**Kick-off memo: enclosed dispensing machine**

Small manufacturers still glue housings by hand with two-part adhesive. Beads vary, and operators touch the resin. They need an enclosed Cartesian dispensing machine: free-standing, with a needle that moves in three axes over a part that lies still. We plan 40 a year. Works cost should stay under €14,000, and tooling under €5,000 in all.

What it must do:
- Lay dots, lines and arcs anywhere on parts up to 400 x 260 mm and 80 mm high, within 0.2 mm at the needle.
- Travel at 400 mm/s across and front to back.
- Carry 7 kg on the vertical axis, metering head included.
- Deliver 1 ml/s of adhesive, mixed 1:1, at up to 8 Pa s.
- Clear the mixer before the adhesive sets in it, and find the needle tip after a change.

What it must fit:
- Customers' 200 ml twin cartridges: two barrels of 32 mm, 33 mm apart and 182 mm long, with a 16 mm threaded outlet, and 9 mm static mixers with a Luer lock.
- Existing fixtures: M6 holes on a 50 mm grid, and two 8 mm dowels 400 mm apart.
- A 24-inch all-in-one PC with VESA 100 holes, plus keyboard.
- A bay of 1.4 x 1.7 m and 2.2 m high, for everything except the mains lead.
- A 230 V single-phase socket, 350 W.

Use:
- A standing operator loads about 500 parts a day by hand. The work surface lies between 900 and 1,150 mm.
- Reaching in must stop the motion in time, to ISO 13855. After normal loading the machine carries on without finding its position again.
- Cartridges are changed without tools.
- Indoors, 15 to 35 °C. Total mass at most 180 kg, for upper floors.

Processes and suppliers are open.

The designer's answer:

**What 500 loads a day decide**

A door would have to be opened and shut 500 times a day, so the front stays open behind a light curtain. The curtain then rules the gantry, because ISO 13855 asks for 2 mm of distance per millisecond of stopping time at 14 mm resolution. Every millisecond costs depth.

The part needs 260 mm front to back, and a purge cup and a needle sensor must also be in reach. I set the travel at 480 x 420 x 100 mm. The purge station stands at the rear left. Even at its lower end the head reaches 37 mm behind the needle, so 290 mm of travel are left in front of the station. The needle runs from 4 to 104 mm above the table, so it clears an 80 mm part.

**One belt in an H, so that both brakes act**

The obvious gantry has one motor for Y and another riding on the bridge for X. With the full 7 kg and that motor of 1.1 kg, about 18.1 kg moves in Y. One 0.8 N m brake on a 20-tooth, 3 mm pulley (radius 9.55 mm) holds 84 N. With some 20 N of drag, stopping from 400 mm/s takes 18.1 x 0.4 / 104 = 70 ms. Add 8 ms for the curtain, 5 for the relay and 15 for the brake: 98 ms, or 196 mm. The head would have to stand that far behind the beams.

Ball screws of 20 mm lead would reach the speed at 1,200 rpm, but they need two screws for Y and one for X. The cost aim speaks against that.

I choose one toothed belt in an H, driven by two fixed motors. Turning together they move X; turning against each other they move Y. Both pull and both brake on either axis. Without a motor on the bridge about 17 kg moves in Y. Braking takes 17 x 0.4 / 188 = 36 ms, the whole stop 64 ms, and the distance asked is 128 mm. The beams run 52 mm in front of the frame, and the foremost point of the head stays 191 mm behind them, even with the bridge on its buffer.

Each motor gives 0.83 N m / 9.55 mm = 87 N at rest. About 85 N for the pair remains at full speed; less 20 N of drag, that is still nearly 4 m/s². The belt is tensioned to 100 N, so each shaft carries 200 N at rest, against 270 N allowed at the belt's height of 20 mm. At the full 170 N of pull in X one shaft would see about 300 N. Normal moves in X are therefore held to about 110 N, which still gives 10 kg some 9 m/s²; only a braked stop goes beyond that. Its nearly 300 N stays open: the motor's maker must allow it as a short peak, or the shaft needs an outer bearing.

The price of the H is that belt pull tries to skew the bridge. Two guide blocks 110 mm apart on each Y rail resist that, with the rails 740 mm apart.

**A bridge that is straight where it matters**

The bridge is a 6063 box, 80 x 45 mm and 680 long. With 100 N at mid-span and I of about 350,000 mm⁴ it sags 100 x 680³ / (48 x 69,000 x 350,000) = 0.03 mm. Slotted profile would be cheaper, but it offers no solid floor to mill. Here both rail seats, the rib between them and both ends are cut in one set-up. This is the one section outside the catalogue, and its die is what I spend tooling money on.

**A tall head rather than a wide one**

The metering drive could stand beside the cartridge. Its axis would then lie at least 54 mm to one side, and 980 N of thrust would put 53 N m on the plunger. I put the screw above the cartridge, midway between two push rods. The head becomes tall: its cover reaches 1,848 mm at full lift, while the headers end at 1,580. The 2.2 m limit allows a hood over it.

Two 29 mm pistons have 1,321 mm², and 800 N makes 6.1 bar. About 1 bar goes into piston friction. I estimate 0.43 bar per Pa s at 1 ml/s through mixer and needle, so 8 Pa s takes 3.4 bar.

The thrust line lies 29.5 mm in front of the middle of the 15 mm head plate. Alone, the plate would bend under 29 N m. Over the 54 mm between the seat and the Z slide that tilts the needle by 0.9 mrad, or 0.14 mm at a tip 162 mm down, most of the 0.2 mm allowed. So two 12 x 8 mm tie bars stand beside the cartridge in the plane of the thrust, and a steel stay runs in front of the screw.

Z uses the same 12 x 4 ball screw, bearings and housing as metering. Its motor gives up to 330 N and is rated at 200; 7 kg weighs 69 N. Holding that takes 69 x 4 / 2π = 44 N mm, and the brake has 220.

**Frame and enclosure**

The frame has about 25 m of members. In 3 mm steel tube they would weigh some 110 kg and leave 70 for everything else. Slotted aluminium profile is lighter, needs no welding, and its slots take panes, guides and covers anywhere. The 80 x 80 side beams carry the Y rails and serve as cable ducts.

The table is 6 mm plate on four rails and two bearers, with its top at 1,036 mm. It reaches 67 mm in front of the frame, to close the gap under the light curtain. A sheet under the front header closes the gap above, and one behind each curtain bar closes the sides. The hood is 720 mm deep. The electronics lie behind it, above the rear end of the bridge's travel. Panes are 4 mm polycarbonate.

**Processes for forty a year**

At this volume moulds and castings don't pay. Profiles are sawn and tapped. Flat and bent covers are laser cut, with inside radii equal to the sheet on the 1.5 mm pieces. Carriages, brackets and most head parts are milled from 6061 plate and bar, so inside corners have cutter radii. Idlers, pillars and spacers are turned.

To save set-ups, pieces serve on both sides where they can: the side beam is drilled alike at both ends, and one end bracket fits all four places. Guides, screws, motors, safety parts and frame fittings are bought.

**Wires**

Both gantry motors stand still, so a single 11 mm conduit hangs from the rear box to the carriage. It feeds the Z motor, the metering motor and the three switches that move with them.

The curtain takes torque off the drivers and sets the three brakes, but the supplies stay on, so positions survive loading. The emergency stop also drops two contactors in the drive supply's feed. The power box sits in the stand and joins the machine by one plug, besides the mains leads to the main switch and the PC.

**Assembly and service**

The stand comes first, then the base frame, table, beams, guides and bridge. The motor plate hangs from four pillars whose spigots locate it. The Z unit is built on its carriage; then the belt is threaded and tensioned by one screw, with 12 mm of adjustment. Head, covers, hood and panes follow.

For a new cartridge the pushers rise clear of the barrels, by about 1 mm at the home switch and 4 mm at their stop. Four thumb screws free the window, and a knurled screw frees the mixer.

**Check against the brief**

- Part size: met; 480 x 290 mm clear of the purge station for 400 x 260, needle up to 104 mm above the table.
- 0.2 mm at the needle: to be tested. Belt stretch under guide drag is the main doubt, to be worked out from the belt's stiffness before release; the remedy is a stiffer belt.
- 400 mm/s: met; 85 N remains at that speed against 20 N of drag.
- 7 kg on Z: met; 69 N against 200 N rated. Hanging 140 mm in front of the bridge's middle, it puts about 280 N on the front X rail, while size 15 blocks are rated at several kN.
- 1 ml/s at 8 Pa s: to be tested; 3.4 of about 5 bar by estimate. Above about 12 Pa s the adhesive must run slower.
- Needle finding: met, by crossed laser barriers within the travel.
- Purging in time: not shown. The turning cup is in reach, but the controller needs a timer set to the adhesive's pot life, which the buyer must give.
- Cartridge, mixer, fixtures and PC: met at nominal size: barrels 33 mm apart, M6 at 50 mm, dowels at 400 mm, VESA 100. The steady leaves the mixer 0.1 mm, to be tried on customers' mixers.
- Bay: met; about 1.25 x 1.53 m with screen, keyboard and cables, and 1,973 mm high, in 1.4 x 1.7 x 2.2 m.
- Supply: met; 210 W of supplies at 85 % efficiency plus a 65 W PC is about 310 of 350 W. Whatever is plugged into the socket strip must stay within the rest.
- Work surface: met, 1,036 mm in 900 to 1,150.
- 15 to 35 °C: to be tested. The panes have room to expand, but the electronics bay has vents and no fan. Its heat balance has to be worked out first; a fan is the fallback.
- Stopping: to be tested. In the worst direction I estimate 70 ms, which asks 140 mm. This holds only if the controller keeps the speed along the path to 400 mm/s; with 400 on both axes at once the stop would take about 85 ms and ask 170 mm. A curtain with its beams 2 mm in front of the frame would stand 141 mm in front of the head, 29 too few. It therefore stands 50 mm further forward, which gives 141 + 50 = 191 mm and covers even the 170. The price is that the operator reaches 50 mm further to load. The stop must be measured on each machine, with both axes at 400 mm/s. The H is still needed: with a 1.1 kg X motor riding on the bridge, a single brake on Y would take 18.1 x 0.4 / 104 = 70 ms, 98 in all, and ask 196 mm, 5 more than the 191.
- Carrying on after loading: met; the supplies stay on and the brakes hold X, Y and Z. A stop in mid move still calls for homing.
- 500 loads a day: no door to work; belt and guide life to be calculated from the makers' ratings, then tested.
- Tool-free cartridge change: met, by four thumb screws and a knurled one.
- Mass: estimated at 132 to 150 kg of 180, to be weighed.
- Works cost and tooling: not costed; both must be priced against €14,000 and €5,000 before release. The single belt drive, the shared pieces and the lack of moulds serve them.

design.py (build123d, millimetres) builds the pieces and their assembly, and ends with product, the parts list, where each made piece names the folder of its shop programs. Its other words: bodies: what moves as one, the first standing still; joins: how the copies of a body hold; joints: a tree, each at 0 in the pose drawn; stops: copies that meet at the end of a range; couples: gears, screws, belts and cables; followers: pushed along until they touch; cables: drawn only; order: each copy with the way it comes from, and how far; show: about six seconds of the product at work; yearly: how many are made in a year; spec: the ratings, loads, sizes and flows of such a product; drives: what moves each axis; tools: tool points with their payload. Part 1 of 5:

FILE: design.py
"""Enclosed Cartesian dispensing machine: stand, H gantry, two-part metering head, hood and PC station."""

from math import cos, pi, radians, sin, sqrt, tan

from build123d import *


UP, DOWN, LEFT, RIGHT, FRONT, BACK = (0, 0, 1), (0, 0, -1), (-1, 0, 0), (1, 0, 0), (0, -1, 0), (0, 1, 0)
SIDES = (-1, 1)
CUT = Mode.SUBTRACT

# Metric screws, by diameter
PITCH = {3: 0.5, 4: 0.7, 5: 0.8, 6: 1.0, 8: 1.25, 10: 1.5}
CLEAR = {3: 3.4, 4: 4.5, 5: 5.5, 6: 6.6, 8: 9}
COUNTERBORE = {3: 6.5, 4: 8, 5: 10}
CAP_HEAD = {3: (5.5, 2.5), 4: (7, 3), 5: (8.5, 4), 6: (10, 5)}  # ISO 4762: across, key
BUTTON_HEAD = {3: (5.7, 2), 4: (7.6, 2.5), 5: (9.5, 3), 6: (10.5, 4), 8: (14, 5)}  # ISO 7380: across, key
SUNK_HEAD = 2.24  # ISO 10642: across, in diameters
LEAD_IN = 0.5
BEARING_GRIP, BUSH_GRIP, PLUG_GRIP, PLASTIC_GRIP, GLUE_GAP = 0.01, 0.03, 0.04, 0.08, 0.1  # on the diameter

# Slotted profile: 40 grid, slot 8, cores for M8
GRID, PROFILE_R, PROFILE_WALL, CORE_D = 40, 4, 2, 6.8
SLOT_W, SLOT_LIP, SLOT_ROOM, SLOT_KNEE, SLOT_DEPTH = 8.2, 4.5, 20, 8, 12.25
CORE_THREAD, RAIL_THREAD, BEAM_THREAD, KEY_HOLE, DUCT_HOLE = 20, 15, 13, 6.5, 14
CUBE_WALL, CUBE_BORE, CUBE_SKIN = 8, 16, 2.5

# Frame
WIDTH, DEPTH, HOOD_DEPTH = 860, 920, 720
SIDE_X = WIDTH / 2
RAIL_X, POST_X, GUIDE_X, OPEN_X = SIDE_X - GRID / 2, SIDE_X - GRID, SIDE_X - 1.5 * GRID, SIDE_X - 2 * GRID
FRONT_Y, MID_Y, REAR_Y = GRID / 2, HOOD_DEPTH - GRID / 2, DEPTH - GRID / 2
LEG_Z, SHELF_Z, STAND_Z, MODULE_H, TOP_Z = 52, 150, 950, 590, 1970
BASE_Z = STAND_Z + GRID
DECK_Z = BASE_Z + GRID
HOOD_Z = BASE_Z + MODULE_H
BEAM_Z, ROOF_Z = HOOD_Z - 2 * GRID, TOP_Z - GRID
BEARER_X = 100
BEAM_DUCTS = (80, 110, 140)  # from each end of a side beam
DUCT_Y = [DEPTH - y for y in BEAM_DUCTS]
PLATE_T, ROCKER_CUT, GLAND_D, GLAND_BORE = 2, (22, 30), 20, 13
SOCKET_BACK, HARNESS_D, HARNESS_SOCKET, HARNESS_PLUG, USB_SHELL, USB_PLUG_L = 16, 12, (23, 20), (34, 45), (8.4, 7.8, 9), 36  # M23 and USB type B
EARTH_PLATE, ROCKER_EARTH_Y = (20, 3), 175

# Stand
FOOT_D, FOOT_PLATE_T, SHELF_T = 75, 10, 3
SHELF_SPOTS = [(s * 250, y) for s in SIDES for y in (FRONT_Y, REAR_Y)] + [(s * RAIL_X, y) for s in SIDES for y in (100, DEPTH - 100)]
PANEL_Z, PANEL_SCREW_Z = 592, (645, 900)
JOINER, JOINER_Y = (40, 76, 4), (140, 780)
STRIP_X, STRIP_L = -128, 195
EYE_OUT, EYE_R, EYE_WIRE, EYE_Z = 11, 7, 2, BEAM_Z + GRID / 2
TEST_ROD_AT, TEST_ROD_D, TEST_ROD_L, CHAIN_END = (-SIDE_X - EYE_OUT, 60, 355), 14, 265, (2.4, 10)

# Power box on the stand's panel
BOX_L, BOX_W, BOX_H, SHEET_T = 580, 160, 71.5, 1.5
BOX_Y, BOX_Z = 410, 825
BOX_SPOTS = [(s * 260, t * 55) for s in SIDES for t in SIDES]
DIN_X, DIN_L, DIN_H = -25, 420, 7.5
BOX_STUDS = [(DIN_X - 198, 0), (DIN_X + 198, 0), (215, 45)]
BOX_GLAND_X, BOX_GLAND_Z, INLET_Z, INLET_CUT = (76, 106, 136), 20, 36, (32, 28)
EARTH_GLAND_X, EARTH_GLAND_D, EARTH_GLAND_BORE = 180, 12, 5
LID_STUD, WASHER_T, LUG_L, LUG_D, TIE_H = (215, -45), 0.8, 17, 4, 5
DIN_UNITS = {"Drive supply": (-155, 105), "Logic supply": (-68, 52), "Safety relay": (-6, 52), "Contactor": (40, 18), "Terminal row": (108, 72), "Earth terminal": (149, 8)}  # place, width

# Table
TABLE_T, TABLE_EDGE, TABLE_X, TABLE_NOTCH, TABLE_LEADS_AT = 6, 10, SIDE_X - 8, (11, 32), (-380, 62)
TABLE_Z = DECK_Z + TABLE_T
TABLE_SPOTS = [(s * BEARER_X, y) for s in SIDES for y in (165, 465, 765)] + [(s * 280, y) for s in SIDES for y in (FRONT_Y, REAR_Y)]
TABLE_SPOTS += [(s * RAIL_X, y) for s in SIDES for y in (100, 340, 580, 820)]
TABLE_PITCH, TABLE_COLUMNS, TABLE_ROWS, TABLE_FIRST_Y = 50, 10, 9, 190
TABLE_DOWELS = [(s * 200, 215) for s in SIDES]

# Panes and their blocks
PANE_T, PANE_GAP, PANE_HOLE, BLOCK_REACH = 4, 2, 7, 15
BLOCK_FACE = GRID / 2 - PANE_T
CHAMBER_BLOCK_Z, CHAMBER_BLOCK_Y, HOOD_BLOCK_Z, ROOF_BLOCK_Y = (1135, 1340), 460, (1630, 1880), (125, 595)
REAR_BLOCK_Z = (CHAMBER_BLOCK_Z[0], 1465)  # clear of the gantry motors
ANGLE, ANGLE_T, ANGLE_HOLE = 28, 4, 17  # hood brackets

X_TRAVEL, Y_TRAVEL, Z_TRAVEL, OVERRUN = 480, 420, 100, 3
CARRIAGE_X, BRIDGE_Y, BRIDGE_FIRST_Y = 145, 330, 320
X_END, Z_END = X_TRAVEL / 2 + OVERRUN, Z_TRAVEL / 2 + OVERRUN
BRIDGE_MIN, BRIDGE_MAX = BRIDGE_FIRST_Y - OVERRUN, BRIDGE_FIRST_Y + Y_TRAVEL + OVERRUN

# Size 15 guides with ball chain, short blocks
RAIL_W, RAIL_H, RAIL_PITCH, RAIL_SEAT = 15, 12.5, 60, 7.2
GUIDE_H, RUNNER_W, RUNNER_L, RUNNER_HOLES = 24, 34, 40, 26
Y_RAIL_L, X_RAIL_L, Z_RAIL_L = 580, 580, 200
Y_RAIL_Y = BRIDGE_FIRST_Y + Y_TRAVEL / 2
SLOT_BAR = (14, 5)
BUFFER_D, BUFFER_H, BUFFER_THREAD, STOP_THREAD, STOP_H, STOP_STUD = 10, 10, 6.5, 6, 6, 8
SWITCH_L, SWITCH_GAP = 50, 1

# Bridge and its two Y carriages
BRIDGE_L, BRIDGE_W, BRIDGE_H, BRIDGE_Z = 680, 80, 45, 1446
BRIDGE_WALL, BRIDGE_FLOOR, BRIDGE_CORE_Z, BRIDGE_THREAD, X_RAIL_Y = 4, 6, 20, 24, 20
BRIDGE_RIB = (2 * X_RAIL_Y - RAIL_W, 2)  # stands between the milled rail seats
Y_CAR_L, Y_CAR_T, Y_CAR_OUT, Y_CAR_NOTCH, Y_RUNNER_Y = 150, 20, 20, 92, 55
Y_CAR_Z = BEAM_Z - GUIDE_H
Y_CAR_SPOTS = [(s * RUNNER_HOLES / 2, t * Y_RUNNER_Y) for s in SIDES for t in SIDES]
BRACKET_W, BRACKET_L, BRACKET_H, BRACKET_TONGUE, BRACKET_BUFFER_Z = 40, 28, 44, (8, 1.5), -34
Y_SWITCH_AT = (-28, BRIDGE_FIRST_Y + Y_TRAVEL + BRIDGE_W / 2)  # in the electronics tray, over the bridge
BRACKET_Y = (BRIDGE_MIN - Y_CAR_L / 2 - BUFFER_H - BRACKET_L / 2, BRIDGE_MAX + Y_CAR_L / 2 + BUFFER_H + BRACKET_L / 2)

# H belt: 3 mm pitch, 20-tooth pulleys
BELT_W, BELT_T, BELT_Z, BELT_Y = 10, 1.4, 1438, 44
BELT_PITCH, PULLEY_TEETH, PULLEY_R, BELT_X = 3, 20, 9.2, 346
IDLER_R, IDLER_H, IDLER_FLANGE_D, IDLER_FLANGE_T, IDLER_SHOULDER_D = 12, 14, 28, 1.5, 14
IDLER_BEARING, SCREW_BEARING = (5, 16, 5), (8, 22, 7)  # 625 and 708
AXLE_AF, AXLE_HEX, AXLE_STUD, AXLE_STEP_D, AXLE_CLIP, AXLE_END = 10, 9, 10, 8, (4, 0.75), 2.5  # DIN 6799 groove
AXLE_DROP = Y_CAR_Z - Y_CAR_T - BELT_Z
MOTOR_X, MOTOR_Y = BELT_X + PULLEY_R, 866
CORNER_IDLER_X, BRIDGE_IDLER_X, BRIDGE_IDLER_Y = BELT_X + IDLER_R, BELT_X - BELT_T - IDLER_R, BELT_Y + IDLER_R
MOTOR_60, MOTOR_42 = (60, 50, 36, 4), (42, 31, 22, 3)  # flange, hole square, pilot, screws; the second is NEMA 17
GANTRY_MOTOR_L, BRAKE_L = 100, 42
MOTOR_PLATE_X, MOTOR_PLATE_Y, MOTOR_PLATE_Z, MOTOR_PLATE_T = 424, (830, 912), 1418, 10
PILLAR_AF, PILLAR_L, PILLAR_HOLE = 17, BEAM_Z - MOTOR_PLATE_Z - MOTOR_PLATE_T, 22
PILLAR_STUD, PILLAR_COLLAR, PILLAR_SPIGOT, PILLAR_SEAT, PILLAR_THREAD = 11, (8, 1.5), (10.8, 3), (11, 3.5), 15
PILLAR_SPOTS = [(s * x, y) for s in SIDES for x, y in ((RAIL_X, 850), (280, REAR_Y))]
CONDUIT_X, RISER_Y, RISER_D = -35, 856, 24
RISERS = [(-230, RISER_Y), (CONDUIT_X, RISER_Y), (230, RISER_Y)]

# Covers
COVER_X, COVER_Y, COVER_Z, COVER_R = (294, 400), (200, 822), 1409, 16
COVER_TAB_Y, COVER_TAB = (300, 735), (160, 20)
COVER_SCREW_Y = [y + s * 55 for y in COVER_TAB_Y for s in SIDES]
REAR_BOX_X, REAR_BOX_Z, REAR_BOX_SCREWS = 320, 1395, (-280, 60, 280)

# Electronics bay behind the hood
TRAY_X, TRAY_Y = 345, (690, 914)
TRAY_SPOTS = [(s * x, y) for s in SIDES for x, y in ((300, MID_Y), (200, REAR_Y))]
DRIVER, DRIVER_HOLES, DRIVER_PITCH, BAY_Y = (55, 86, 22), 78, 60, 772
DRIVER_X = [DRIVER_PITCH * k - 310 for k in range(5)]
BOARD, BOARD_HOLES, BOARD_X, STANDOFF_L = (150, 96, 1.6), (140, 86), (60, 225), 10
BOARD_SPOTS = [(s * BOARD_HOLES[0] / 2, t * BOARD_HOLES[1] / 2) for s in (-1, 0, 1) for t in SIDES]
BOARD_Z = BEAM_Z - PLATE_T + STANDOFF_L
TERMINALS_X, TERMINALS_L, TERMINALS_HOLES, TERMINALS_H, TERMINAL_PITCH = 97.5, 230, 220, 20, 3.5
CIRCUITS = {  # the terminal strip's ways, from left to right; those of one supply rail are bridged, and so are the earth ways
    "48 V and return": 6, "torque off": 2, "encoder": 4, "metering motor": 5, "Z motor": 5, "brakes": 2, "home switches": 4, "needle sensor": 2, "drives on": 1,
    "24 V": 6, "0 V": 6, "curtain": 2, "stop button": 4, "reset": 1, "start and key": 2, "lights": 2, "earth": 4, "spare": 2,
}
TERMINAL_WAYS = [circuit for circuit, ways in CIRCUITS.items() for _ in range(ways)]
CLINCH_D = 4.2
CLINCH_SPOTS = [(x, BAY_Y + s * DRIVER_HOLES / 2) for x in DRIVER_X for s in SIDES] + [(TERMINALS_X + s * TERMINALS_HOLES / 2, RISER_Y) for s in SIDES]
CONTROLLER_PLUGS = {"supply": (-57, 38), "sensors": (-25, 38), "brake": (18, 38), "usb": (48, 34), "bus": (64, 0), **{f"step {k}": (x, -38) for k, x in enumerate((-54, -36, -18, 18, 36), 1)}}
CARD_PLUGS = {"bus": (-64, 0), "supply": (-40, 38), "inputs": (35, 39), "outputs": (35, -39)}
LID_SPOTS = [(s * RAIL_X, y) for s in SIDES for y in (750, 875)]
VENT, VENT_PITCH = (5, 60), 15
LAMP_L, LAMP_HOLES = 520, 500

# X carriage, with the belt's two clamps
X_CAR_W, X_CAR_T, X_CAR_FRONT, X_CAR_REAR, X_RUNNER_X = 88, 16, 48, 70, 22
X_CAR_Z = BRIDGE_Z - GUIDE_H
X_CAR_SPOTS = [(s * X_RUNNER_X, t * X_RAIL_Y + u * RUNNER_HOLES / 2) for s in SIDES for t in SIDES for u in SIDES]
Y_CAR_IN = GUIDE_X - X_END - X_CAR_W / 2 - PLATE_T - BUFFER_H  # the Y carriages reach in this far, with the X buffers
X_SWITCH_AT, FLAG_Z = (-36, 58), 11
FLAG_X = X_SWITCH_AT[0] - X_END
CLAMP, CLAMP_X, CLAMP_SLIDE, JAW_T, JAW_HEEL = (22, 14, 23), 17, (-3, 9), 4, 3
CLAMP_SCREW_X, CLAMP_SCREW_Z, JACK_Z, JAW_GROOVE = 7, 6.5, 18, (2, 1.2)
HUB_X, HUB_Y, HUB_H, HUB_PORT, HUB_SPOTS = (-70, 10), (10, 45), 86, (-10, -24), [(-36, 20), (0, 20)]

# Screw drive, the same for Z and metering: ball screw 12 x 4
SCREW_D, SCREW_LEAD, NUT_D, NUT_L, NUT_FLANGE, NUT_PCD = 12, 4, 22, 27, (40, 30, 8), 32
NUT_SPOTS = [(s * NUT_PCD / sqrt(8), t * NUT_PCD / sqrt(8)) for s in SIDES for t in SIDES]
HOUSING_W, HOUSING_H, AXIS_Y, HOUSING_SHOULDER, MOTOR_SCREW_Z, DRIVER_HOLE = 44, 48, 22, (19, 2), 27, 4.2
HOUSING_FRONT, HOUSING_SCREW_X, HOUSING_SCREW_Z = 1 - AXIS_Y, 8, (10, 43)
HOUSING_SPOTS = [(s * HOUSING_SCREW_X, z) for s in SIDES for z in HOUSING_SCREW_Z]
CAP_D, CAP_T, CAP_PCD, BEARING_PROUD = 37, 4, 29, 0.6  # a pair of bearings may be 0.5 under its width
CAP_SPOTS = [(s * CAP_PCD / 2, 0) for s in SIDES] + [(0, s * CAP_PCD / 2) for s in SIDES]
COUPLING_D, COUPLING_L, COUPLING_Z, SET_SCREW_Z = 19, 22, 20, (25, 37)
SMALL_MOTOR_SPOTS = [(s * MOTOR_42[1] / 2, t * MOTOR_42[1] / 2) for s in SIDES for t in SIDES]

# Z unit; heights from the lower edge of the Z plate
Z_PLATE_Z, Z_PLATE_H, Z_PLATE_T = 1245, 245, 10
Z_RAIL_X, Z_RAIL_Z, Z_RUNNER_Z, Z_SCREW_X, Z_HOUSING_Z, Z_SCREW_L = -22, 110, 25, 20, 139, 158
Z_JOINT_X, Z_DOWEL_X, Z_JOINT_Z = (-36, 0, 36), (-11, 11), X_CAR_Z - X_CAR_T / 2 - Z_PLATE_Z
X_BUFFER_Y, Z_TONGUE = X_CAR_FRONT + Z_PLATE_T / 2, (4, -22)
Z_SWITCH_AT, NUT_BRACKET_GAP, Z_COVER_SCREW_Z = (34, 105), 1.5, (30, 205)
Z_COVER_FRONT, Z_COVER_REAR, Z_COVER_Z, Z_COVER_STEP = 53, 58, (15, 232), 110
SLIDE_W, SLIDE_T, SLIDE_Z, NUT_BRACKET_T = 38, 21, (-49, 45), 15  # from the middle of the two blocks
Z_STOPS = [(Z_SCREW_X, Z_RAIL_Z + SLIDE_Z[0] + z) for z in (-NUT_BRACKET_T - Z_END - BUFFER_D / 2, Z_END + BUFFER_D / 2)]  # below and above the nut bracket
SLIDE_SPOTS = [(s * RUNNER_HOLES / 2, t * Z_RUNNER_Z) for s in SIDES for t in SIDES]
HEAD_SPOTS, HEAD_DOWELS, SLIDE_FOOT_X = [(s * 9, z) for s in SIDES for z in (0, 37)], [(0, -13), (0, 15)], 9

# Metering head; origin on the needle line, at the cartridge's seat
HEAD_Z, HEAD_W, HEAD_T, SPINE_W, TAIL_X, TAIL_Z = 1252, 92, 15, 56, (-26, 10), -117
HEAD_Y = BRIDGE_Y - X_CAR_FRONT - Z_PLATE_T - GUIDE_H - SLIDE_T - HEAD_T - AXIS_Y
SLIDE_UP = Z_PLATE_Z + Z_RAIL_Z - HEAD_Z
BARREL_X, BARREL_D, BARREL_BORE, BARREL_L, BARREL_FLOOR, OUTLET_D = 16.5, 32, 29, 182, 4, 16  # 200 ml twin cartridge, 1:1
STROKE, RETRACT, PISTON_H, PISTON_SEAT = 150, 19, 14, 20
SEAT_T, SEAT_SCREW_X, SEAT_PLAY = 16, (-34, -15, 15, 34), 0.4
SEAT_LEAD_IN, SEAT_RELIEF = 3, (26, 3)
GUIDE_BLOCK_Z, GUIDE_BLOCK_W, GUIDE_BLOCK_H, GUIDE_EAR, GUIDE_SCREW_X, BUSH_D = 193, 70, 22, 16, 27, 10
SHOULDER_Z = GUIDE_BLOCK_Z + GUIDE_BLOCK_H
ROD_D, ROD_PLAY, ROD_SEAT, ROD_THREAD, PUSHER, PUSHER_NOSE = 8, 0.04, 5, 12, (27, 4), (PISTON_SEAT - 1, 3)
PUSHER_Z, YOKE_Z, YOKE = GUIDE_BLOCK_Z - RETRACT, SHOULDER_Z + STROKE, (50, 34, 28, 14)
PISTON_Z = PUSHER_Z - PUSHER[1]
ROD_L = YOKE_Z + ROD_SEAT - PUSHER_Z
HEAD_HOUSING_Z, HEAD_SCREW_L, GEARMOTOR_L, ENCODER_L = 430, 220, 62, 7
METERING_SWITCH_Z = YOKE_Z + YOKE[2] + RETRACT - OVERRUN
COLUMN_Z, COLUMN_FRONT, COLUMN_REAR, COLUMN_PORT = (221, 543), 38, AXIS_Y + 10, (-5, 505, 8)
COLUMN_SCREW_Y, COLUMN_SCREW_Z = AXIS_Y + 5, (240, 450)
TIE_BAR, TIE_BAR_X, TIE_BAR_GRIP = (12, 8), 39.5, 11  # between the window spacers
SPACER_Z = (45, 125)
STAY_W, STAY_T, STAY_Z = 28, 3, (GUIDE_BLOCK_Z + GUIDE_BLOCK_H / 2, HEAD_HOUSING_Z + HOUSING_SCREW_Z[0])
STAY_SPOTS = [(s * HOUSING_SCREW_X, z) for s in SIDES for z in STAY_Z]
SPACER_D, SPACER_L, SPACER_STUD, SPACER_THREAD = 12, AXIS_Y - TIE_BAR[1] / 2, 14, 10
SPACER_SPOTS = [(s * TIE_BAR_X, z) for s in SIDES for z in SPACER_Z]
PAD_D, PAD_H, PAD_Z = 12, 7, 30  # squeezed by 1 on the barrels
KNOB_D, KNOB_H, KNOB_STUD = 18, 12, 12
MIXER_D, MIXER_TOP, MIXER_L, MIXER_NUT_Z, NEEDLE_Z = 9, -26, 122, -SEAT_T - 0.5, -162
NEEDLE_D, NEEDLE_BORE = 3, 2.4  # 11 G
LUER_D, LUER_L, LUER_NOSE, LUER_THREAD, LUER_PITCH = 4, 10, 2, 7.8, 2.5  # Luer lock to ISO 80369-7
NEEDLE_SEAT = MIXER_TOP - MIXER_L - NEEDLE_Z
STEADY_Z, STEADY_H, STEADY_FRONT, STEADY_SIDE, STEADY_SCREW_X, STEADY_PLAY = -112, 20, 12, 12, (-18, 2), 0.1
KEEPER_Y, KEEPER_L = -(MIXER_D + STEADY_PLAY + 4) / 2, 16  # the steady's M4 screw passes in front of the mixer

# Purge station and needle sensor
STATION_Y, CUP_X, STATION_X, STATION_W, STATION_T = 540, -55, (-235, -20), 66, 6
STATION_SCREW_X, STATION_POST_X, STATION_POST_L, STATION_PORT, TABLE_PORT_D = (-225, -175), -118, 36, (-150, 18, 8), 60
SENSOR_X, SENSOR, SENSOR_HOLES, SENSOR_PLATE_X = -170, (64, 64, 29), 44, (-210, -98)
HOLDER_D, HOLDER_H, HOLDER_RIM, HOLDER_GAP, MAGNET = 60, 12, 2, 1, (10, 3)
CUP_D, CUP_H, CUP_WALL, CUP_FLOOR, KEEPER_THREAD = 57, 60, 1.5, 16, 11.5  # 100 ml

# Light curtain, button box and PC station
CURTAIN_X, CURTAIN_Y, CURTAIN_Z, CURTAIN_L, CURTAIN_LUG_Z = (314, 340), (-67, -37), 1265, 454, 150
CURTAIN_LUG_Y, CURTAIN_LUG_SPOTS = -60, [((CURTAIN_X[1] + OPEN_X) / 2, s * CURTAIN_LUG_Z) for s in SIDES]
TOP_GUARD_X = (-300, 0, 300)
BUTTON_BOX, BUTTON_BOX_X, BUTTON_BOX_Z, BUTTON_LID_T = (68, 55, 184), 394, 1123, 12
BUTTON_BOX_SPOTS = [(GUIDE_X - BUTTON_BOX_X, -52), (RAIL_X - BUTTON_BOX_X, 52)]
BUTTON_LID_SPOTS = [(s * 26, t * 84) for s in SIDES for t in SIDES]
BUTTON_Z = {"Emergency stop": 55, "Key switch": 20, "Reset button": -15, "Start button": -55}
MONITOR, MONITOR_AT, MONITOR_TURN, VESA, VESA_Z = (560, 45, 356), (555, -275, 1468), -33, 100, -48
VESA_SPOTS = [(s * VESA / 2, VESA_Z + t * VESA / 2) for s in SIDES for t in SIDES]
ARM_Z, ARM_SCREW_Z = MONITOR_AT[2] + VESA_Z, (-75, 55)
KEY_TRAY, KEY_TRAY_T, KEY_TRAY_NECK, KEY_TRAY_Z, KEY_TRAY_SLOPE = (564, 156), 5, (130, 44), -191, 18
KEY_TRAY_R, KEY_TRAY_HOLE = 8, 5
KEYBOARD, KEY_PITCH, VESA_THREAD = (550, 150, 13), 19, 10
KEYBOARD_SPOTS = [(s * 200, y) for s in SIDES for y in (25, 125)]  # from its front edge


def spread(count, pitch):
    """Evenly spaced values about zero."""
    return [(k - (count - 1) / 2) * pitch for k in range(count)]


def rail_holes(length):
    return spread(int(length // RAIL_PITCH) + 1, RAIL_PITCH)


def place(x=0, y=0, z=0, up=UP, along=None):
    """A location whose z axis points along up."""
    return Plane((x, y, z), x_dir=along or (BACK if up[0] else RIGHT), z_dir=up).location


TABLE_GRID = [(x, TABLE_FIRST_Y + k * TABLE_PITCH) for x in spread(TABLE_COLUMNS, TABLE_PITCH) for k in range(TABLE_ROWS)]
TABLE_GRID = [(x, y) for x, y in TABLE_GRID if (x - CUP_X) ** 2 + (y - STATION_Y) ** 2 > (TABLE_PORT_D / 2 + 6) ** 2]
BIG_MOTOR_SPOTS = [(s * MOTOR_60[1] / 2, t * MOTOR_60[1] / 2) for s in SIDES for t in SIDES]


# ---------------------------------------------------------------- features


def block(x0, x1, y0, y1, z0, z1, mode=Mode.ADD):
    with Locations(((x0 + x1) / 2, (y0 + y1) / 2, (z0 + z1) / 2)):
        Box(x1 - x0, y1 - y0, z1 - z0, mode=mode)


def boss(d, height, spots=((0, 0, 0),), out=UP):
    with Locations(*[place(*spot, up=out) for spot in spots]):
        Cylinder(d / 2, height, align=(Align.CENTER, Align.CENTER, Align.MIN))


def drill(d, depth, spots=((0, 0, 0),), out=UP, mouth=0):
    """Holes into the face that looks toward out; mouth is the diameter of a 90 degree countersink."""
    with Locations(*[place(*spot, up=out) for spot in spots]):
        Cylinder(d / 2, depth, align=(Align.CENTER, Align.CENTER, Align.MAX), mode=CUT)
        if mouth:
            Cone(d / 2, mouth / 2, (mouth - d) / 2, align=(Align.CENTER, Align.CENTER, Align.MAX), mode=CUT)


def tap(d, depth, spots=((0, 0, 0),), out=UP):
    """Blind threads, with the tap drill three pitches deeper."""
    drill(d, depth, spots, out)
    drill(round(d - PITCH[d], 1), depth + 3 * PITCH[d], spots, out)


def counterbore(d, depth, sunk, spots, out=UP):
    drill(CLEAR[d], depth, spots, out)
    drill(COUNTERBORE[d], sunk, spots, out)


def countersink(d, depth, spots, out=UP):
    drill(CLEAR[d], depth, spots, out, mouth=SUNK_HEAD * d)


def at_z(spots, z):
    return [(x, y, z) for x, y in spots]


def at_y(spots, y):
    return [(x, y, z) for x, z in spots]


def turned(*outline):
    """Revolves an outline of (radius, z) points about Z."""
    with BuildSketch(Plane.XZ) as half:
        Polygon(*outline, align=None)
    revolve(half.sketch, Axis.Z)


def hexagon(across_flats, z0, z1, mode=Mode.ADD):
    with BuildSketch(Plane.XY.offset(z0)) as section:
        RegularPolygon(across_flats / 2, 6, major_radius=False)
    extrude(section.sketch, z1 - z0, mode=mode)


def slab(x0, x1, y0, y1, z0, z1, r, mode=Mode.ADD):
    """A plate with rounded corners."""
    with BuildSketch(Plane.XY.offset(z0)) as outline:
        with Locations(((x0 + x1) / 2, (y0 + y1) / 2)):
            RectangleRounded(x1 - x0, y1 - y0, r)
    extrude(outline.sketch, z1 - z0, mode=mode)


def after_bend(root, out, inside, r, angle):
    """The inside face beyond a bend of radius r: y runs along the leg, z stands off the sheet."""
    out, inside, a = Vector(out), Vector(inside), radians(angle)
    start = Vector(root) + out * r * sin(a) + inside * r * (1 - cos(a))
    return Plane(start, x_dir=out.cross(inside), z_dir=inside * cos(a) - out * sin(a))


def bend(root, out, inside, width, t, angle=90, leg=0, r=None):
    """Bends the sheet at an edge, with radius r, or else t. root is the middle of that edge on the inside face."""
    r = r or t
    with BuildSketch(Plane(root, x_dir=out, z_dir=Vector(out).cross(Vector(inside)))) as section:
        with BuildLine():
            inner, outer = CenterArc((0, r), r, -90, angle), CenterArc((0, r), r + t, -90, angle)
            Line(inner @ 0, outer @ 0)
            Line(inner @ 1, outer @ 1)
        make_face()
    extrude(section.sketch, width / 2, both=True)
    face = after_bend(root, out, inside, r, angle)
    if leg:
        with Locations(face.location):
            Box(width, leg, t, align=(Align.CENTER, Align.MIN, Align.MAX))
    return face


# ---------------------------------------------------------------- profiles, built along z


def profile_section(across, high):
    """The slotted section, so many cells across and high."""
    w, h = across * GRID, high * GRID
    floor = SLOT_ROOM / 2 - (SLOT_DEPTH - SLOT_KNEE)
    flank = [(SLOT_W / 2, 1), (SLOT_W / 2, -SLOT_LIP), (SLOT_ROOM / 2, -SLOT_LIP), (SLOT_ROOM / 2, -SLOT_KNEE), (floor, -SLOT_DEPTH)]
    neck, corner = (GRID - SLOT_ROOM) / 2 - PROFILE_WALL, (GRID - SLOT_ROOM) / 2 - 2 * PROFILE_WALL
    arm = [(neck, h / 2 - PROFILE_WALL), (neck, h / 2 - SLOT_KNEE - PROFILE_WALL), (SLOT_DEPTH, h / 2 - SLOT_DEPTH - PROFILE_WALL)]
    duct = arm + [(x, -y) for x, y in arm[::-1]]
    with BuildSketch() as section:
        RectangleRounded(w, h, PROFILE_R)
        for turn, half, cells in ((0, h / 2, across), (90, w / 2, high), (180, h / 2, across), (270, w / 2, high)):
            with Locations(*[Rot(0, 0, turn) * Pos(u, half) for u in spread(cells, GRID)]):
                Polygon(*flank[::-1], *[(-x, y) for x, y in flank], align=None, mode=CUT)
        with GridLocations(GRID, GRID, across, high):
            Circle(CORE_D / 2, mode=CUT)
        with GridLocations(w - corner - 2 * PROFILE_WALL, h - corner - 2 * PROFILE_WALL, 2, 2):
            RectangleRounded(corner, corner, PROFILE_R - PROFILE_WALL, mode=CUT)
        for turn in (0, 90)[: across + high - 2]:
            Polygon(*duct[::-1], *[(-x, y) for x, y in duct], align=None, rotation=turn, mode=CUT)
    return section.sketch


def profile(across, high, length, ends=(DOWN, UP), thread=CORE_THREAD):
    """A sawn length whose cores are tapped M8 at these ends."""
    extrude(profile_section(across, high), length)
    for out in ends:
        drill(8, thread, [(x, y, length if out == UP else 0) for x in spread(across, GRID) for y in spread(high, GRID)], out)


def make_leg():
    z = SHELF_Z - GRID / 2 - LEG_Z
    with BuildPart() as leg:
        profile(2, 1, STAND_Z - LEG_Z)
        drill(KEY_HOLE, 2 * GRID, [(GRID, 0, z)], RIGHT)  # for the key
        drill(KEY_HOLE, GRID, [(GRID / 2, GRID / 2, z)], BACK)
    return leg.part


def make_shelf_rail():
    with BuildPart() as rail:
        profile(1, 1, 2 * OPEN_X)
    return rail.part


def make_side_rail():
    with BuildPart() as rail:
        profile(1, 1, DEPTH - 2 * GRID)
    return rail.part


def make_cross_rail():
    with BuildPart() as rail:
        profile(1, 1, 2 * POST_X, thread=RAIL_THREAD)
        drill(KEY_HOLE, GRID, [(0, GRID / 2, POST_X + s * GUIDE_X) for s in SIDES], BACK)
    return rail.part


def make_base_rail():
    with BuildPart() as rail:
        add(make_cross_rail())
        drill(KEY_HOLE, GRID, [(GRID / 2, 0, POST_X + s * BEARER_X) for s in SIDES], RIGHT)  # for the key
    return rail.part


def make_front_post():
    with BuildPart() as post:
        profile(2, 1, BEAM_Z - DECK_Z)
        drill(DUCT_HOLE, PROFILE_WALL, [(0, -GRID / 2, BUTTON_BOX_Z - DECK_Z)], FRONT)  # behind the button box
    return post.part


def make_rear_post():
    with BuildPart() as post:
        profile(1, 1, BEAM_Z - DECK_Z)
    return post.part


def make_side_beam():
    """Its hollow is the cable duct. Both ends are drilled alike, so one piece serves left and right; +x is inward, +y is up."""
    both = lambda *values: [z for v in values for z in (v, DEPTH - v)]
    with BuildPart() as beam:
        profile(2, 2, DEPTH, thread=BEAM_THREAD)
        drill(KEY_HOLE, 2 * GRID, [(x, GRID, z) for x in spread(2, GRID) for z in both(FRONT_Y)], BACK)
        drill(KEY_HOLE, 2 * GRID, [(GRID, y, z) for y in spread(2, GRID) for z in both(FRONT_Y, MID_Y)], RIGHT)
        drill(DUCT_HOLE, PROFILE_WALL, [(GRID, 0, z) for z in both(*BEAM_DUCTS)], RIGHT)
        drill(DUCT_HOLE, PROFILE_WALL, [(0, -GRID, z) for z in both(FRONT_Y)], FRONT)
    return beam.part


def make_header():
    with BuildPart() as header:
        profile(2, 1, 2 * OPEN_X)
    return header.part


def make_hood_post():
    with BuildPart() as post:
        profile(2, 1, ROOF_Z - HOOD_Z, ends=[UP])
    return post.part


def make_hood_rail():
    with BuildPart() as rail:
        profile(1, 1, HOOD_DEPTH - 2 * GRID)
    return rail.part


def make_sensor_post():
    with BuildPart() as post:
        profile(1, 1, STATION_POST_L, thread=RAIL_THREAD)
    return post.part


def bridge_section():
    """A closed box with two screw ports, which stand on ribs over the X rails; its floor has stock for the rail seats."""
    with BuildSketch() as section:
        with Locations((0, BRIDGE_H)):
            RectangleRounded(BRIDGE_W, BRIDGE_H + BRIDGE_RIB[1], 2, align=(Align.CENTER, Align.MAX))
        with Locations((0, BRIDGE_FLOOR)):
            RectangleRounded(BRIDGE_W - 2 * BRIDGE_WALL, BRIDGE_H - BRIDGE_FLOOR - BRIDGE_WALL, 2, align=(Align.CENTER, Align.MIN), mode=CUT)
        with Locations(*[(s * X_RAIL_Y, BRIDGE_CORE_Z) for s in SIDES]):
            Rectangle(2 * BRIDGE_WALL, BRIDGE_CORE_Z, align=(Align.CENTER, Align.MAX))
            Circle(CORE_D / 2 + BRIDGE_WALL)
            Circle(CORE_D / 2, mode=CUT)
    return section.sketch


def make_bridge():
    """Both rail seats, the rib that the rails lie against and both ends are milled in one set-up; +x is the rear, +y is up."""
    with BuildPart() as bridge:
        extrude(bridge_section(), BRIDGE_L / 2, both=True)
        for s in SIDES:
            block(*sorted((s * BRIDGE_RIB[0] / 2, s * BRIDGE_W)), -BRIDGE_H, 0, -BRIDGE_L, BRIDGE_L, CUT)
            drill(8, BRIDGE_THREAD, [(t * X_RAIL_Y, BRIDGE_CORE_Z, s * BRIDGE_L / 2) for t in SIDES], (0, 0, s))
        tap(4, 11, [(s * X_RAIL_Y, 0, z) for s in SIDES for z in rail_holes(X_RAIL_L)], FRONT)
        drill(5, BRIDGE_WALL, [(BRIDGE_W / 2, FLAG_Z, FLAG_X)], RIGHT)
    return bridge.part


def make_slot_bar():
    """Lies in the side beam's slot and takes the Y rail's screws."""
    with BuildPart() as bar:
        block(-Y_RAIL_L / 2, Y_RAIL_L / 2, -SLOT_BAR[0] / 2, SLOT_BAR[0] / 2, -SLOT_BAR[1], 0)
        drill(4, SLOT_BAR[1], [(x, 0, 0) for x in rail_holes(Y_RAIL_L)])
    return bar.part


# ---------------------------------------------------------------- flat sheet, built on z = 0


def make_foot_plate():
    with BuildPart() as plate:
        slab(-GRID, GRID, -GRID / 2, GRID / 2, 0, FOOT_PLATE_T, PROFILE_R)
        countersink(8, FOOT_PLATE_T, [(x, 0, 0) for x in spread(2, GRID)], DOWN)
        drill(10, FOOT_PLATE_T, out=DOWN)
    return plate.part


def make_shelf():
    with BuildPart() as shelf:
        with BuildSketch():
            with Locations((0, DEPTH / 2)):
                Rectangle(WIDTH - 2 * PROFILE_R, DEPTH - 2 * GRID - 2)
                Rectangle(2 * OPEN_X - 2, DEPTH - 2 * PROFILE_R)
            fillet(vertices(), 1.5)
        extrude(amount=SHELF_T)
        drill(CLEAR[5], SHELF_T, at_z(SHELF_SPOTS, SHELF_T))
    return shelf.part


def make_stand_panel():
    """x runs to the rear, y upward, from the middle of the power box."""
    with BuildPart() as panel:
        slab(8 - BOX_Y, DEPTH - 8 - BOX_Y, PANEL_Z - BOX_Z, STAND_Z - 2 - BOX_Z, 0, PLATE_T, 3)
        drill(CLEAR[5], PLATE_T, [(y - BOX_Y, z - BOX_Z, PLATE_T) for y in (FRONT_Y, REAR_Y) for z in PANEL_SCREW_Z])
        drill(CLEAR[4], PLATE_T, at_z(BOX_SPOTS, PLATE_T))
    return panel.part


def make_joining_plate():
    w, h, t = JOINER
    with BuildPart() as plate:
        slab(-w / 2, w / 2, -h / 2, h / 2, 0, t, 4)
        drill(CLEAR[6], t, [(0, y, t) for y in spread(2, GRID)])
    return plate.part


def make_fascia():
    with BuildPart() as fascia:
        slab(0.5 - OPEN_X, OPEN_X - 0.5, -GRID, GRID, 0, PLATE_T, 1)
    return fascia.part


def end_plate():
    slab(-GRID, GRID, -GRID, GRID, 0, PLATE_T, PROFILE_R)
    drill(CLEAR[8], PLATE_T, [(x, y, PLATE_T) for x in spread(2, GRID) for y in spread(2, GRID)])


def make_switch_plate():
    w, h = ROCKER_CUT
    with BuildPart() as plate:
        end_plate()
        block(-w / 2, w / 2, -h / 2, h / 2, 0, PLATE_T, CUT)
    return plate.part


def make_gland_plate():
    with BuildPart() as plate:
        end_plate()
        drill(GLAND_D + 0.5, PLATE_T, out=DOWN)
    return plate.part


def vents(x, y, count, t):
    with BuildSketch() as slots:
        with Locations(*[(x + u, y) for u in spread(count, VENT_PITCH)]):
            SlotOverall(VENT[1], VENT[0], rotation=90)
    extrude(slots.sketch, t, mode=CUT)


def make_electronics_tray():
    with BuildPart() as tray:
        slab(-TRAY_X, TRAY_X, *TRAY_Y, 0, PLATE_T, 3)
        drill(CLEAR[5], PLATE_T, at_z(TRAY_SPOTS, 0), DOWN)
        drill(RISER_D, PLATE_T, at_z(RISERS, 0), DOWN)
        drill(PILLAR_HOLE, PLATE_T, [(x, y, 0) for x, y in PILLAR_SPOTS if y == REAR_Y], DOWN)
        drill(CLINCH_D, PLATE_T, [(bx + x, BAY_Y + y, 0) for bx in BOARD_X for x, y in BOARD_SPOTS] + at_z(CLINCH_SPOTS, 0), DOWN)
        drill(8.5, PLATE_T, at_z([Y_SWITCH_AT], 0), DOWN)
    return tray.part


def make_bay_lid():
    with BuildPart() as lid:
        slab(PROFILE_R - SIDE_X, SIDE_X - PROFILE_R, HOOD_DEPTH + 2, DEPTH - PROFILE_R, 0, PLATE_T, 3)
        drill(CLEAR[5], PLATE_T, at_z(LID_SPOTS, 0), DOWN)
        vents(DRIVER_X[2], BAY_Y, 19, PLATE_T)
    return lid.part


def make_side_guard():
    """Closes the gap between a curtain bar and the front post, under the heads of the curtain's screws; x runs to the rear."""
    with BuildPart() as guard:
        slab(CURTAIN_Y[1] + 1, GRID - 2, -CURTAIN_L / 2, CURTAIN_L / 2, 0, PLATE_T, 3)
        drill(CLEAR[5], PLATE_T, [(FRONT_Y, s * CURTAIN_LUG_Z, PLATE_T) for s in SIDES])
    return guard.part


def make_top_guard():
    """Closes the gap between the light curtain and the front header."""
    with BuildPart() as guard:
        slab(2 - OPEN_X, OPEN_X - 2, CURTAIN_Y[0], GRID - 2, 0, PLATE_T, 3)
        drill(CLEAR[5], PLATE_T, [(x, FRONT_Y, 0) for x in TOP_GUARD_X], DOWN)
    return guard.part


def make_power_box_lid():
    with BuildPart() as lid:
        slab(-BOX_L / 2, BOX_L / 2, -BOX_W / 2, BOX_W / 2, 0, SHEET_T, 2)
        drill(CLEAR[4], SHEET_T, at_z(BOX_SPOTS, 0), DOWN)
        drill(4, SHEET_T, at_z([LID_STUD], 0), DOWN)
        vents(-125, 0, 11, SHEET_T)
    return lid.part


def make_z_cover():
    """x runs to the rear, y upward, from the Z plate's lower rear edge."""
    low, high = Z_COVER_Z
    with BuildPart() as cover:
        with BuildSketch():
            Polygon((-Z_COVER_FRONT, low), (Z_COVER_REAR, low), (Z_COVER_REAR, Z_COVER_STEP), (0, Z_COVER_STEP), (0, high), (-Z_COVER_FRONT, high), align=None)
            fillet(vertices(), 2)
        extrude(amount=PLATE_T)
        drill(CLEAR[4], PLATE_T, [(-Z_PLATE_T / 2, z, 0) for z in Z_COVER_SCREW_Z], DOWN)
    return cover.part


def make_bearing_cap():
    """Bears only on the outer ring, which stands proud of the housing, and leaves the motor's screws free."""
    with BuildPart() as cap:
        boss(CAP_D, CAP_T)
        drill(HOUSING_SHOULDER[0], CAP_T, out=DOWN)
        drill(CLEAR[3], CAP_T, at_z(CAP_SPOTS, 0), DOWN)
    return cap.part


def make_front_stay():
    """Ties the drive housing to the guide block in front of the thrust, as the head plate does behind it; y runs up the head."""
    with BuildPart() as stay:
        slab(-STAY_W / 2, STAY_W / 2, STAY_Z[0] - 8, STAY_Z[1] + 8, 0, STAY_T, 3)
        drill(CLEAR[4], STAY_T, at_z(STAY_SPOTS, 0), DOWN)
    return stay.part


def make_sensor_plate():
    with BuildPart() as plate:
        slab(SENSOR_PLATE_X[0] - STATION_POST_X, SENSOR_PLATE_X[1] - STATION_POST_X, -STATION_W / 2, STATION_W / 2, 0, STATION_T, 4)
        drill(CLEAR[8], STATION_T, out=DOWN)
        drill(4, STATION_T, [(SENSOR_X - STATION_POST_X + s * SENSOR_HOLES / 2, s * SENSOR_HOLES / 2, 0) for s in SIDES], DOWN)
    return plate.part


# ---------------------------------------------------------------- bent sheet


def make_guide_cover_right():
    """A trough under the Y guide and the belt, closed in front; origin at its outer lower front corner."""
    t, w, length, h = SHEET_T, COVER_X[1] - COVER_X[0], COVER_Y[1] - COVER_Y[0], BEAM_Z - COVER_Z
    inner, start = COVER_R - w, 3 * t
    run, middle = length - start, (length + start) / 2
    with BuildPart() as cover:
        block(inner, -2 * t, 2 * t, length, 0, t)
        bend((inner, middle, t), LEFT, UP, run, t, 45, leg=14)
        bend((-2 * t, middle, t), RIGHT, UP, run, t, leg=h - 4 * t)
        for y in COVER_TAB_Y:
            bend((0, y - COVER_Y[0], h - 2 * t), UP, RIGHT, COVER_TAB[0], t, leg=COVER_TAB[1])
        drill(CLEAR[5], t, [(RAIL_X - COVER_X[1], y - COVER_Y[0], h) for y in COVER_SCREW_Y])
        bend(((inner - 2 * t) / 2, 2 * t, t), FRONT, UP, -2 * t - inner, t)
        with BuildSketch(Plane.XZ):
            with BuildLine():
                Polyline((inner, 2 * t), (-2 * t, 2 * t), (-2 * t, 3 * t), (0, 3 * t), (0, h - 1), (-w, h - 1), (-w, 2 * t + COVER_R))
                RadiusArc((-w, 2 * t + COVER_R), (inner, 2 * t), -COVER_R)
            make_face()
        extrude(amount=-t)
    return cover.part


def make_guide_cover_left():
    with BuildPart() as cover:
        add(mirror(make_guide_cover_right(), Plane.YZ, mode=Mode.PRIVATE))
    return cover.part


def make_rear_box():
    """Closes the room round the motor plate; origin under the plate's front edge."""
    t = SHEET_T
    with BuildPart() as box:
        block(-REAR_BOX_X, REAR_BOX_X, t, MOTOR_PLATE_Y[1] + 2 - MOTOR_PLATE_Y[0], 0, t)
        bend((0, t, t), FRONT, UP, 2 * REAR_BOX_X, t, leg=BEAM_Z - PLATE_T - 1 - REAR_BOX_Z - 2 * t)
        drill(GLAND_D + 0.5, t, [(CONDUIT_X, RISER_Y - MOTOR_PLATE_Y[0], t)])
        drill(CLEAR[4], t, [(x, -t, MOTOR_PLATE_Z + MOTOR_PLATE_T / 2 - REAR_BOX_Z) for x in REAR_BOX_SCREWS], FRONT)
    return box.part


def make_power_box():
    t = SHEET_T
    x, y = BOX_L / 2 - 2 * t, BOX_W / 2 - 2 * t
    with BuildPart() as box:
        block(-x, x, -y, y, 0, t)
        for s in SIDES:
            bend((s * x, 0, t), (s, 0, 0), UP, 2 * y - t, t, leg=BOX_H - 2 * t)
            bend((0, s * y, t), (0, s, 0), UP, 2 * x - t, t, leg=BOX_H - 2 * t)
        drill(CLEAR[4], t, at_z(BOX_SPOTS, t))
        drill(4, t, at_z(BOX_STUDS, t))
        drill(GLAND_D + 0.5, t, [(u, -BOX_W / 2, BOX_GLAND_Z) for u in BOX_GLAND_X], FRONT)
        drill(EARTH_GLAND_D + 0.5, t, [(EARTH_GLAND_X, -BOX_W / 2, BOX_GLAND_Z)], FRONT)
        block(x, x + 2 * t, -INLET_CUT[0] / 2, INLET_CUT[0] / 2, INLET_Z - INLET_CUT[1] / 2, INLET_Z + INLET_CUT[1] / 2, CUT)
    return box.part


def make_head_cover():
    """The column over the metering drive; origin on the needle line, at its lower edge."""
    t, h, half = SHEET_T, COLUMN_Z[1] - COLUMN_Z[0], SPINE_W / 2
    inside, reach = t - COLUMN_FRONT, COLUMN_FRONT + COLUMN_REAR - 2 * t
    with BuildPart() as cover:
        block(t - half, half - t, -COLUMN_FRONT, inside, 0, h - 2 * t)
        for s in SIDES:
            bend((s * (half - t), inside, (h - 3 * t) / 2), (s, 0, 0), BACK, h - 3 * t, t, leg=reach)
            drill(CLEAR[4], t, [(s * (half + t), COLUMN_SCREW_Y, z - COLUMN_Z[0]) for z in COLUMN_SCREW_Z], (s, 0, 0))
        bend((0, inside, h - 2 * t), UP, BACK, SPINE_W - 2 * t, t, leg=reach)
        drill(COLUMN_PORT[2], t, [(half + t, COLUMN_PORT[0], COLUMN_PORT[1] - COLUMN_Z[0])], RIGHT)
    return cover.part


KEY_TRAY_BEND = ((0, MONITOR[1], KEY_TRAY_Z), DOWN, FRONT)
KEY_TRAY_FACE = after_bend(*KEY_TRAY_BEND, KEY_TRAY_R, 90 - KEY_TRAY_SLOPE)
KEYBOARD_PLACE = KEY_TRAY_FACE.location * place(0, KEY_TRAY_NECK[1] + KEY_TRAY[1] - 2, along=LEFT)


def make_keyboard_tray():
    """Hangs on the monitor's VESA 100 screws; origin at the middle of the screen."""
    t, (w, d), (neck, reach), face = KEY_TRAY_T, KEY_TRAY, KEY_TRAY_NECK, KEY_TRAY_FACE
    edge = [(neck / 2, KEY_TRAY_Z), (neck / 2, KEY_TRAY_Z + 10), (neck / 2 + 15, 10 - MONITOR[2] / 2), (neck / 2 + 15, VESA_Z + VESA / 2 + 15)]
    with BuildPart() as tray:
        with BuildSketch(Plane.XZ.offset(-MONITOR[1])):
            Polygon(*edge, *[(-x, z) for x, z in edge[::-1]], align=None)
        extrude(amount=-t)
        drill(KEY_TRAY_HOLE, t, at_y(VESA_SPOTS, MONITOR[1]), FRONT)
        bend(*KEY_TRAY_BEND, neck, t, 90 - KEY_TRAY_SLOPE, leg=reach, r=KEY_TRAY_R)
        with Locations(face.location * Pos(0, reach)):
            Box(w, d, t, align=(Align.CENTER, Align.MIN, Align.MAX))
        fillet([e for e in tray.edges() if abs(e.center().X) > w / 2 - 1 and e.length < t + 1], 8)
        with Locations(*[KEYBOARD_PLACE * Pos(x, y) for x, y in KEYBOARD_SPOTS]):
            Hole(KEY_TRAY_HOLE / 2, t)
    return tray.part


# ---------------------------------------------------------------- routed panes and table


def pane(x0, x1, y0, y1, spots):
    """Fills an opening of the frame, with room to expand."""
    slab(x0 + PANE_GAP, x1 - PANE_GAP, y0 + PANE_GAP, y1 - PANE_GAP, 0, PANE_T, 2)
    drill(PANE_HOLE, PANE_T, at_z(spots, PANE_T))


def upright_pane(half, z0, z1, block_z, more=()):
    pane(-half, half, 0, z1 - z0, [(s * (half - BLOCK_REACH), z - z0) for s in SIDES for z in block_z] + list(more))


def make_side_pane():
    with BuildPart() as part:
        upright_pane(DEPTH / 2 - GRID, DECK_Z, BEAM_Z, CHAMBER_BLOCK_Z, [(CHAMBER_BLOCK_Y - DEPTH / 2, z) for z in (BLOCK_REACH, BEAM_Z - DECK_Z - BLOCK_REACH)])
    return part.part


def make_rear_pane():
    with BuildPart() as part:
        upright_pane(POST_X, DECK_Z, BEAM_Z, REAR_BLOCK_Z, [(0, BLOCK_REACH)])
    return part.part


def make_hood_side_pane():
    with BuildPart() as part:
        upright_pane(HOOD_DEPTH / 2 - GRID, HOOD_Z, ROOF_Z, HOOD_BLOCK_Z)
    return part.part


def make_hood_end_pane():
    with BuildPart() as part:
        upright_pane(OPEN_X, HOOD_Z, ROOF_Z, HOOD_BLOCK_Z)
    return part.part


def make_roof_pane():
    spots = [(s * (POST_X - BLOCK_REACH), y) for s in SIDES for y in ROOF_BLOCK_Y] + [(0, GRID + BLOCK_REACH), (0, HOOD_DEPTH - GRID - BLOCK_REACH)]
    with BuildPart() as part:
        pane(-POST_X, POST_X, GRID, HOOD_DEPTH - GRID, spots)
    return part.part


def make_cartridge_window():
    with BuildPart() as window:
        with BuildSketch():
            with Locations((0, SHOULDER_Z)):
                Rectangle(HEAD_W + 4, SHOULDER_Z + SEAT_T - 2, align=(Align.CENTER, Align.MAX))
                Rectangle(STAY_W + 6, GUIDE_BLOCK_H, align=(Align.CENTER, Align.MAX), mode=CUT)  # round the front stay
            fillet(vertices(), 6)
        extrude(amount=PANE_T)
        drill(CLEAR[5], PANE_T, at_z(SPACER_SPOTS, PANE_T))
    return window.part

def make_table():
    """Lies on all four rails and both bearers, notched round the posts and three pane blocks; in front it closes the gap under the light curtain."""
    front, rear, (reach, width) = GRID + 2, DEPTH - GRID - 2, TABLE_NOTCH
    with BuildPart() as table:
        with BuildSketch():
            edge = [(OPEN_X - 2, CURTAIN_Y[0]), (OPEN_X - 2, front), (TABLE_X, front), (TABLE_X, rear), (POST_X - 2, rear), (POST_X - 2, DEPTH - TABLE_EDGE)]
            Polygon(*edge, *[(-x, y) for x, y in edge[::-1]], align=None)
            with Locations(*[(s * TABLE_X, CHAMBER_BLOCK_Y) for s in SIDES]):
                Rectangle(2 * (TABLE_X - RAIL_X + reach), width, mode=CUT)
            with Locations((0, REAR_Y - reach)):
                Rectangle(width, GRID, align=(Align.CENTER, Align.MIN), mode=CUT)
            fillet(vertices(), 6)
        extrude(amount=TABLE_T)
        drill(6, TABLE_T, at_z(TABLE_GRID, TABLE_T))
        drill(8, TABLE_T, at_z(TABLE_DOWELS, TABLE_T))
        countersink(5, TABLE_T, at_z(TABLE_SPOTS, TABLE_T))
        drill(TABLE_PORT_D, TABLE_T, [(CUP_X, STATION_Y, TABLE_T)])
        drill(RISER_D, TABLE_T, [(STATION_PORT[0], STATION_Y + STATION_PORT[1], TABLE_T)])
        drill(DUCT_HOLE, TABLE_T, at_z([TABLE_LEADS_AT], TABLE_T))
    return table.part


# ---------------------------------------------------------------- milled pieces


def make_motor_plate():
    """Carries both gantry motors; origin under the middle of its front edge."""
    y0, y1, t = *MOTOR_PLATE_Y, MOTOR_PLATE_T
    notch = DEPTH - GRID - 2 - y0
    with BuildPart() as plate:
        with BuildSketch():
            edge = [(MOTOR_PLATE_X, 0), (MOTOR_PLATE_X, notch), (POST_X - 2, notch), (POST_X - 2, y1 - y0)]
            Polygon(*edge, *[(-x, y) for x, y in edge[::-1]], align=None)
            fillet(vertices(), 7)
        extrude(amount=t)
        drill(MOTOR_60[2], t, [(s * MOTOR_X, MOTOR_Y - y0, 0) for s in SIDES], DOWN, MOTOR_60[2] + 2 * LEAD_IN)
        drill(CLEAR[4], t, [(s * MOTOR_X + x, MOTOR_Y - y0 + y, t) for s in SIDES for x, y in BIG_MOTOR_SPOTS])
        drill(CLEAR[6], t, [(x, y - y0, t) for x, y in PILLAR_SPOTS])
        drill(*PILLAR_SEAT, [(x, y - y0, t) for x, y in PILLAR_SPOTS], mouth=PILLAR_SEAT[0] + 0.8)
        drill(RISER_D, t, [(x, y - y0, t) for x, y in RISERS])
        tap(4, 9, [(x, 0, t / 2) for x in REAR_BOX_SCREWS], FRONT)
    return plate.part


def make_end_bracket():
    """Hangs at an end of a Y rail, keyed in the slot: buffer and corner idler. +y faces the bridge."""
    offset = GUIDE_X - CORNER_IDLER_X
    with BuildPart() as bracket:
        slab(-BRACKET_W / 2, BRACKET_W / 2, -BRACKET_L / 2, BRACKET_L / 2, -BRACKET_H, 0, 2)
        block(-BRACKET_TONGUE[0] / 2, BRACKET_TONGUE[0] / 2, -BRACKET_L / 2, BRACKET_L / 2, 0, BRACKET_TONGUE[1])
        drill(CLEAR[6], BRACKET_H + BRACKET_TONGUE[1], [(0, 0, -BRACKET_H)], DOWN)
        tap(6, AXLE_STUD + 2, [(s * offset, 0, -BRACKET_H) for s in SIDES], DOWN)
        tap(4, BUFFER_THREAD, [(0, BRACKET_L / 2, BRACKET_BUFFER_Z)], BACK)
    return bracket.part
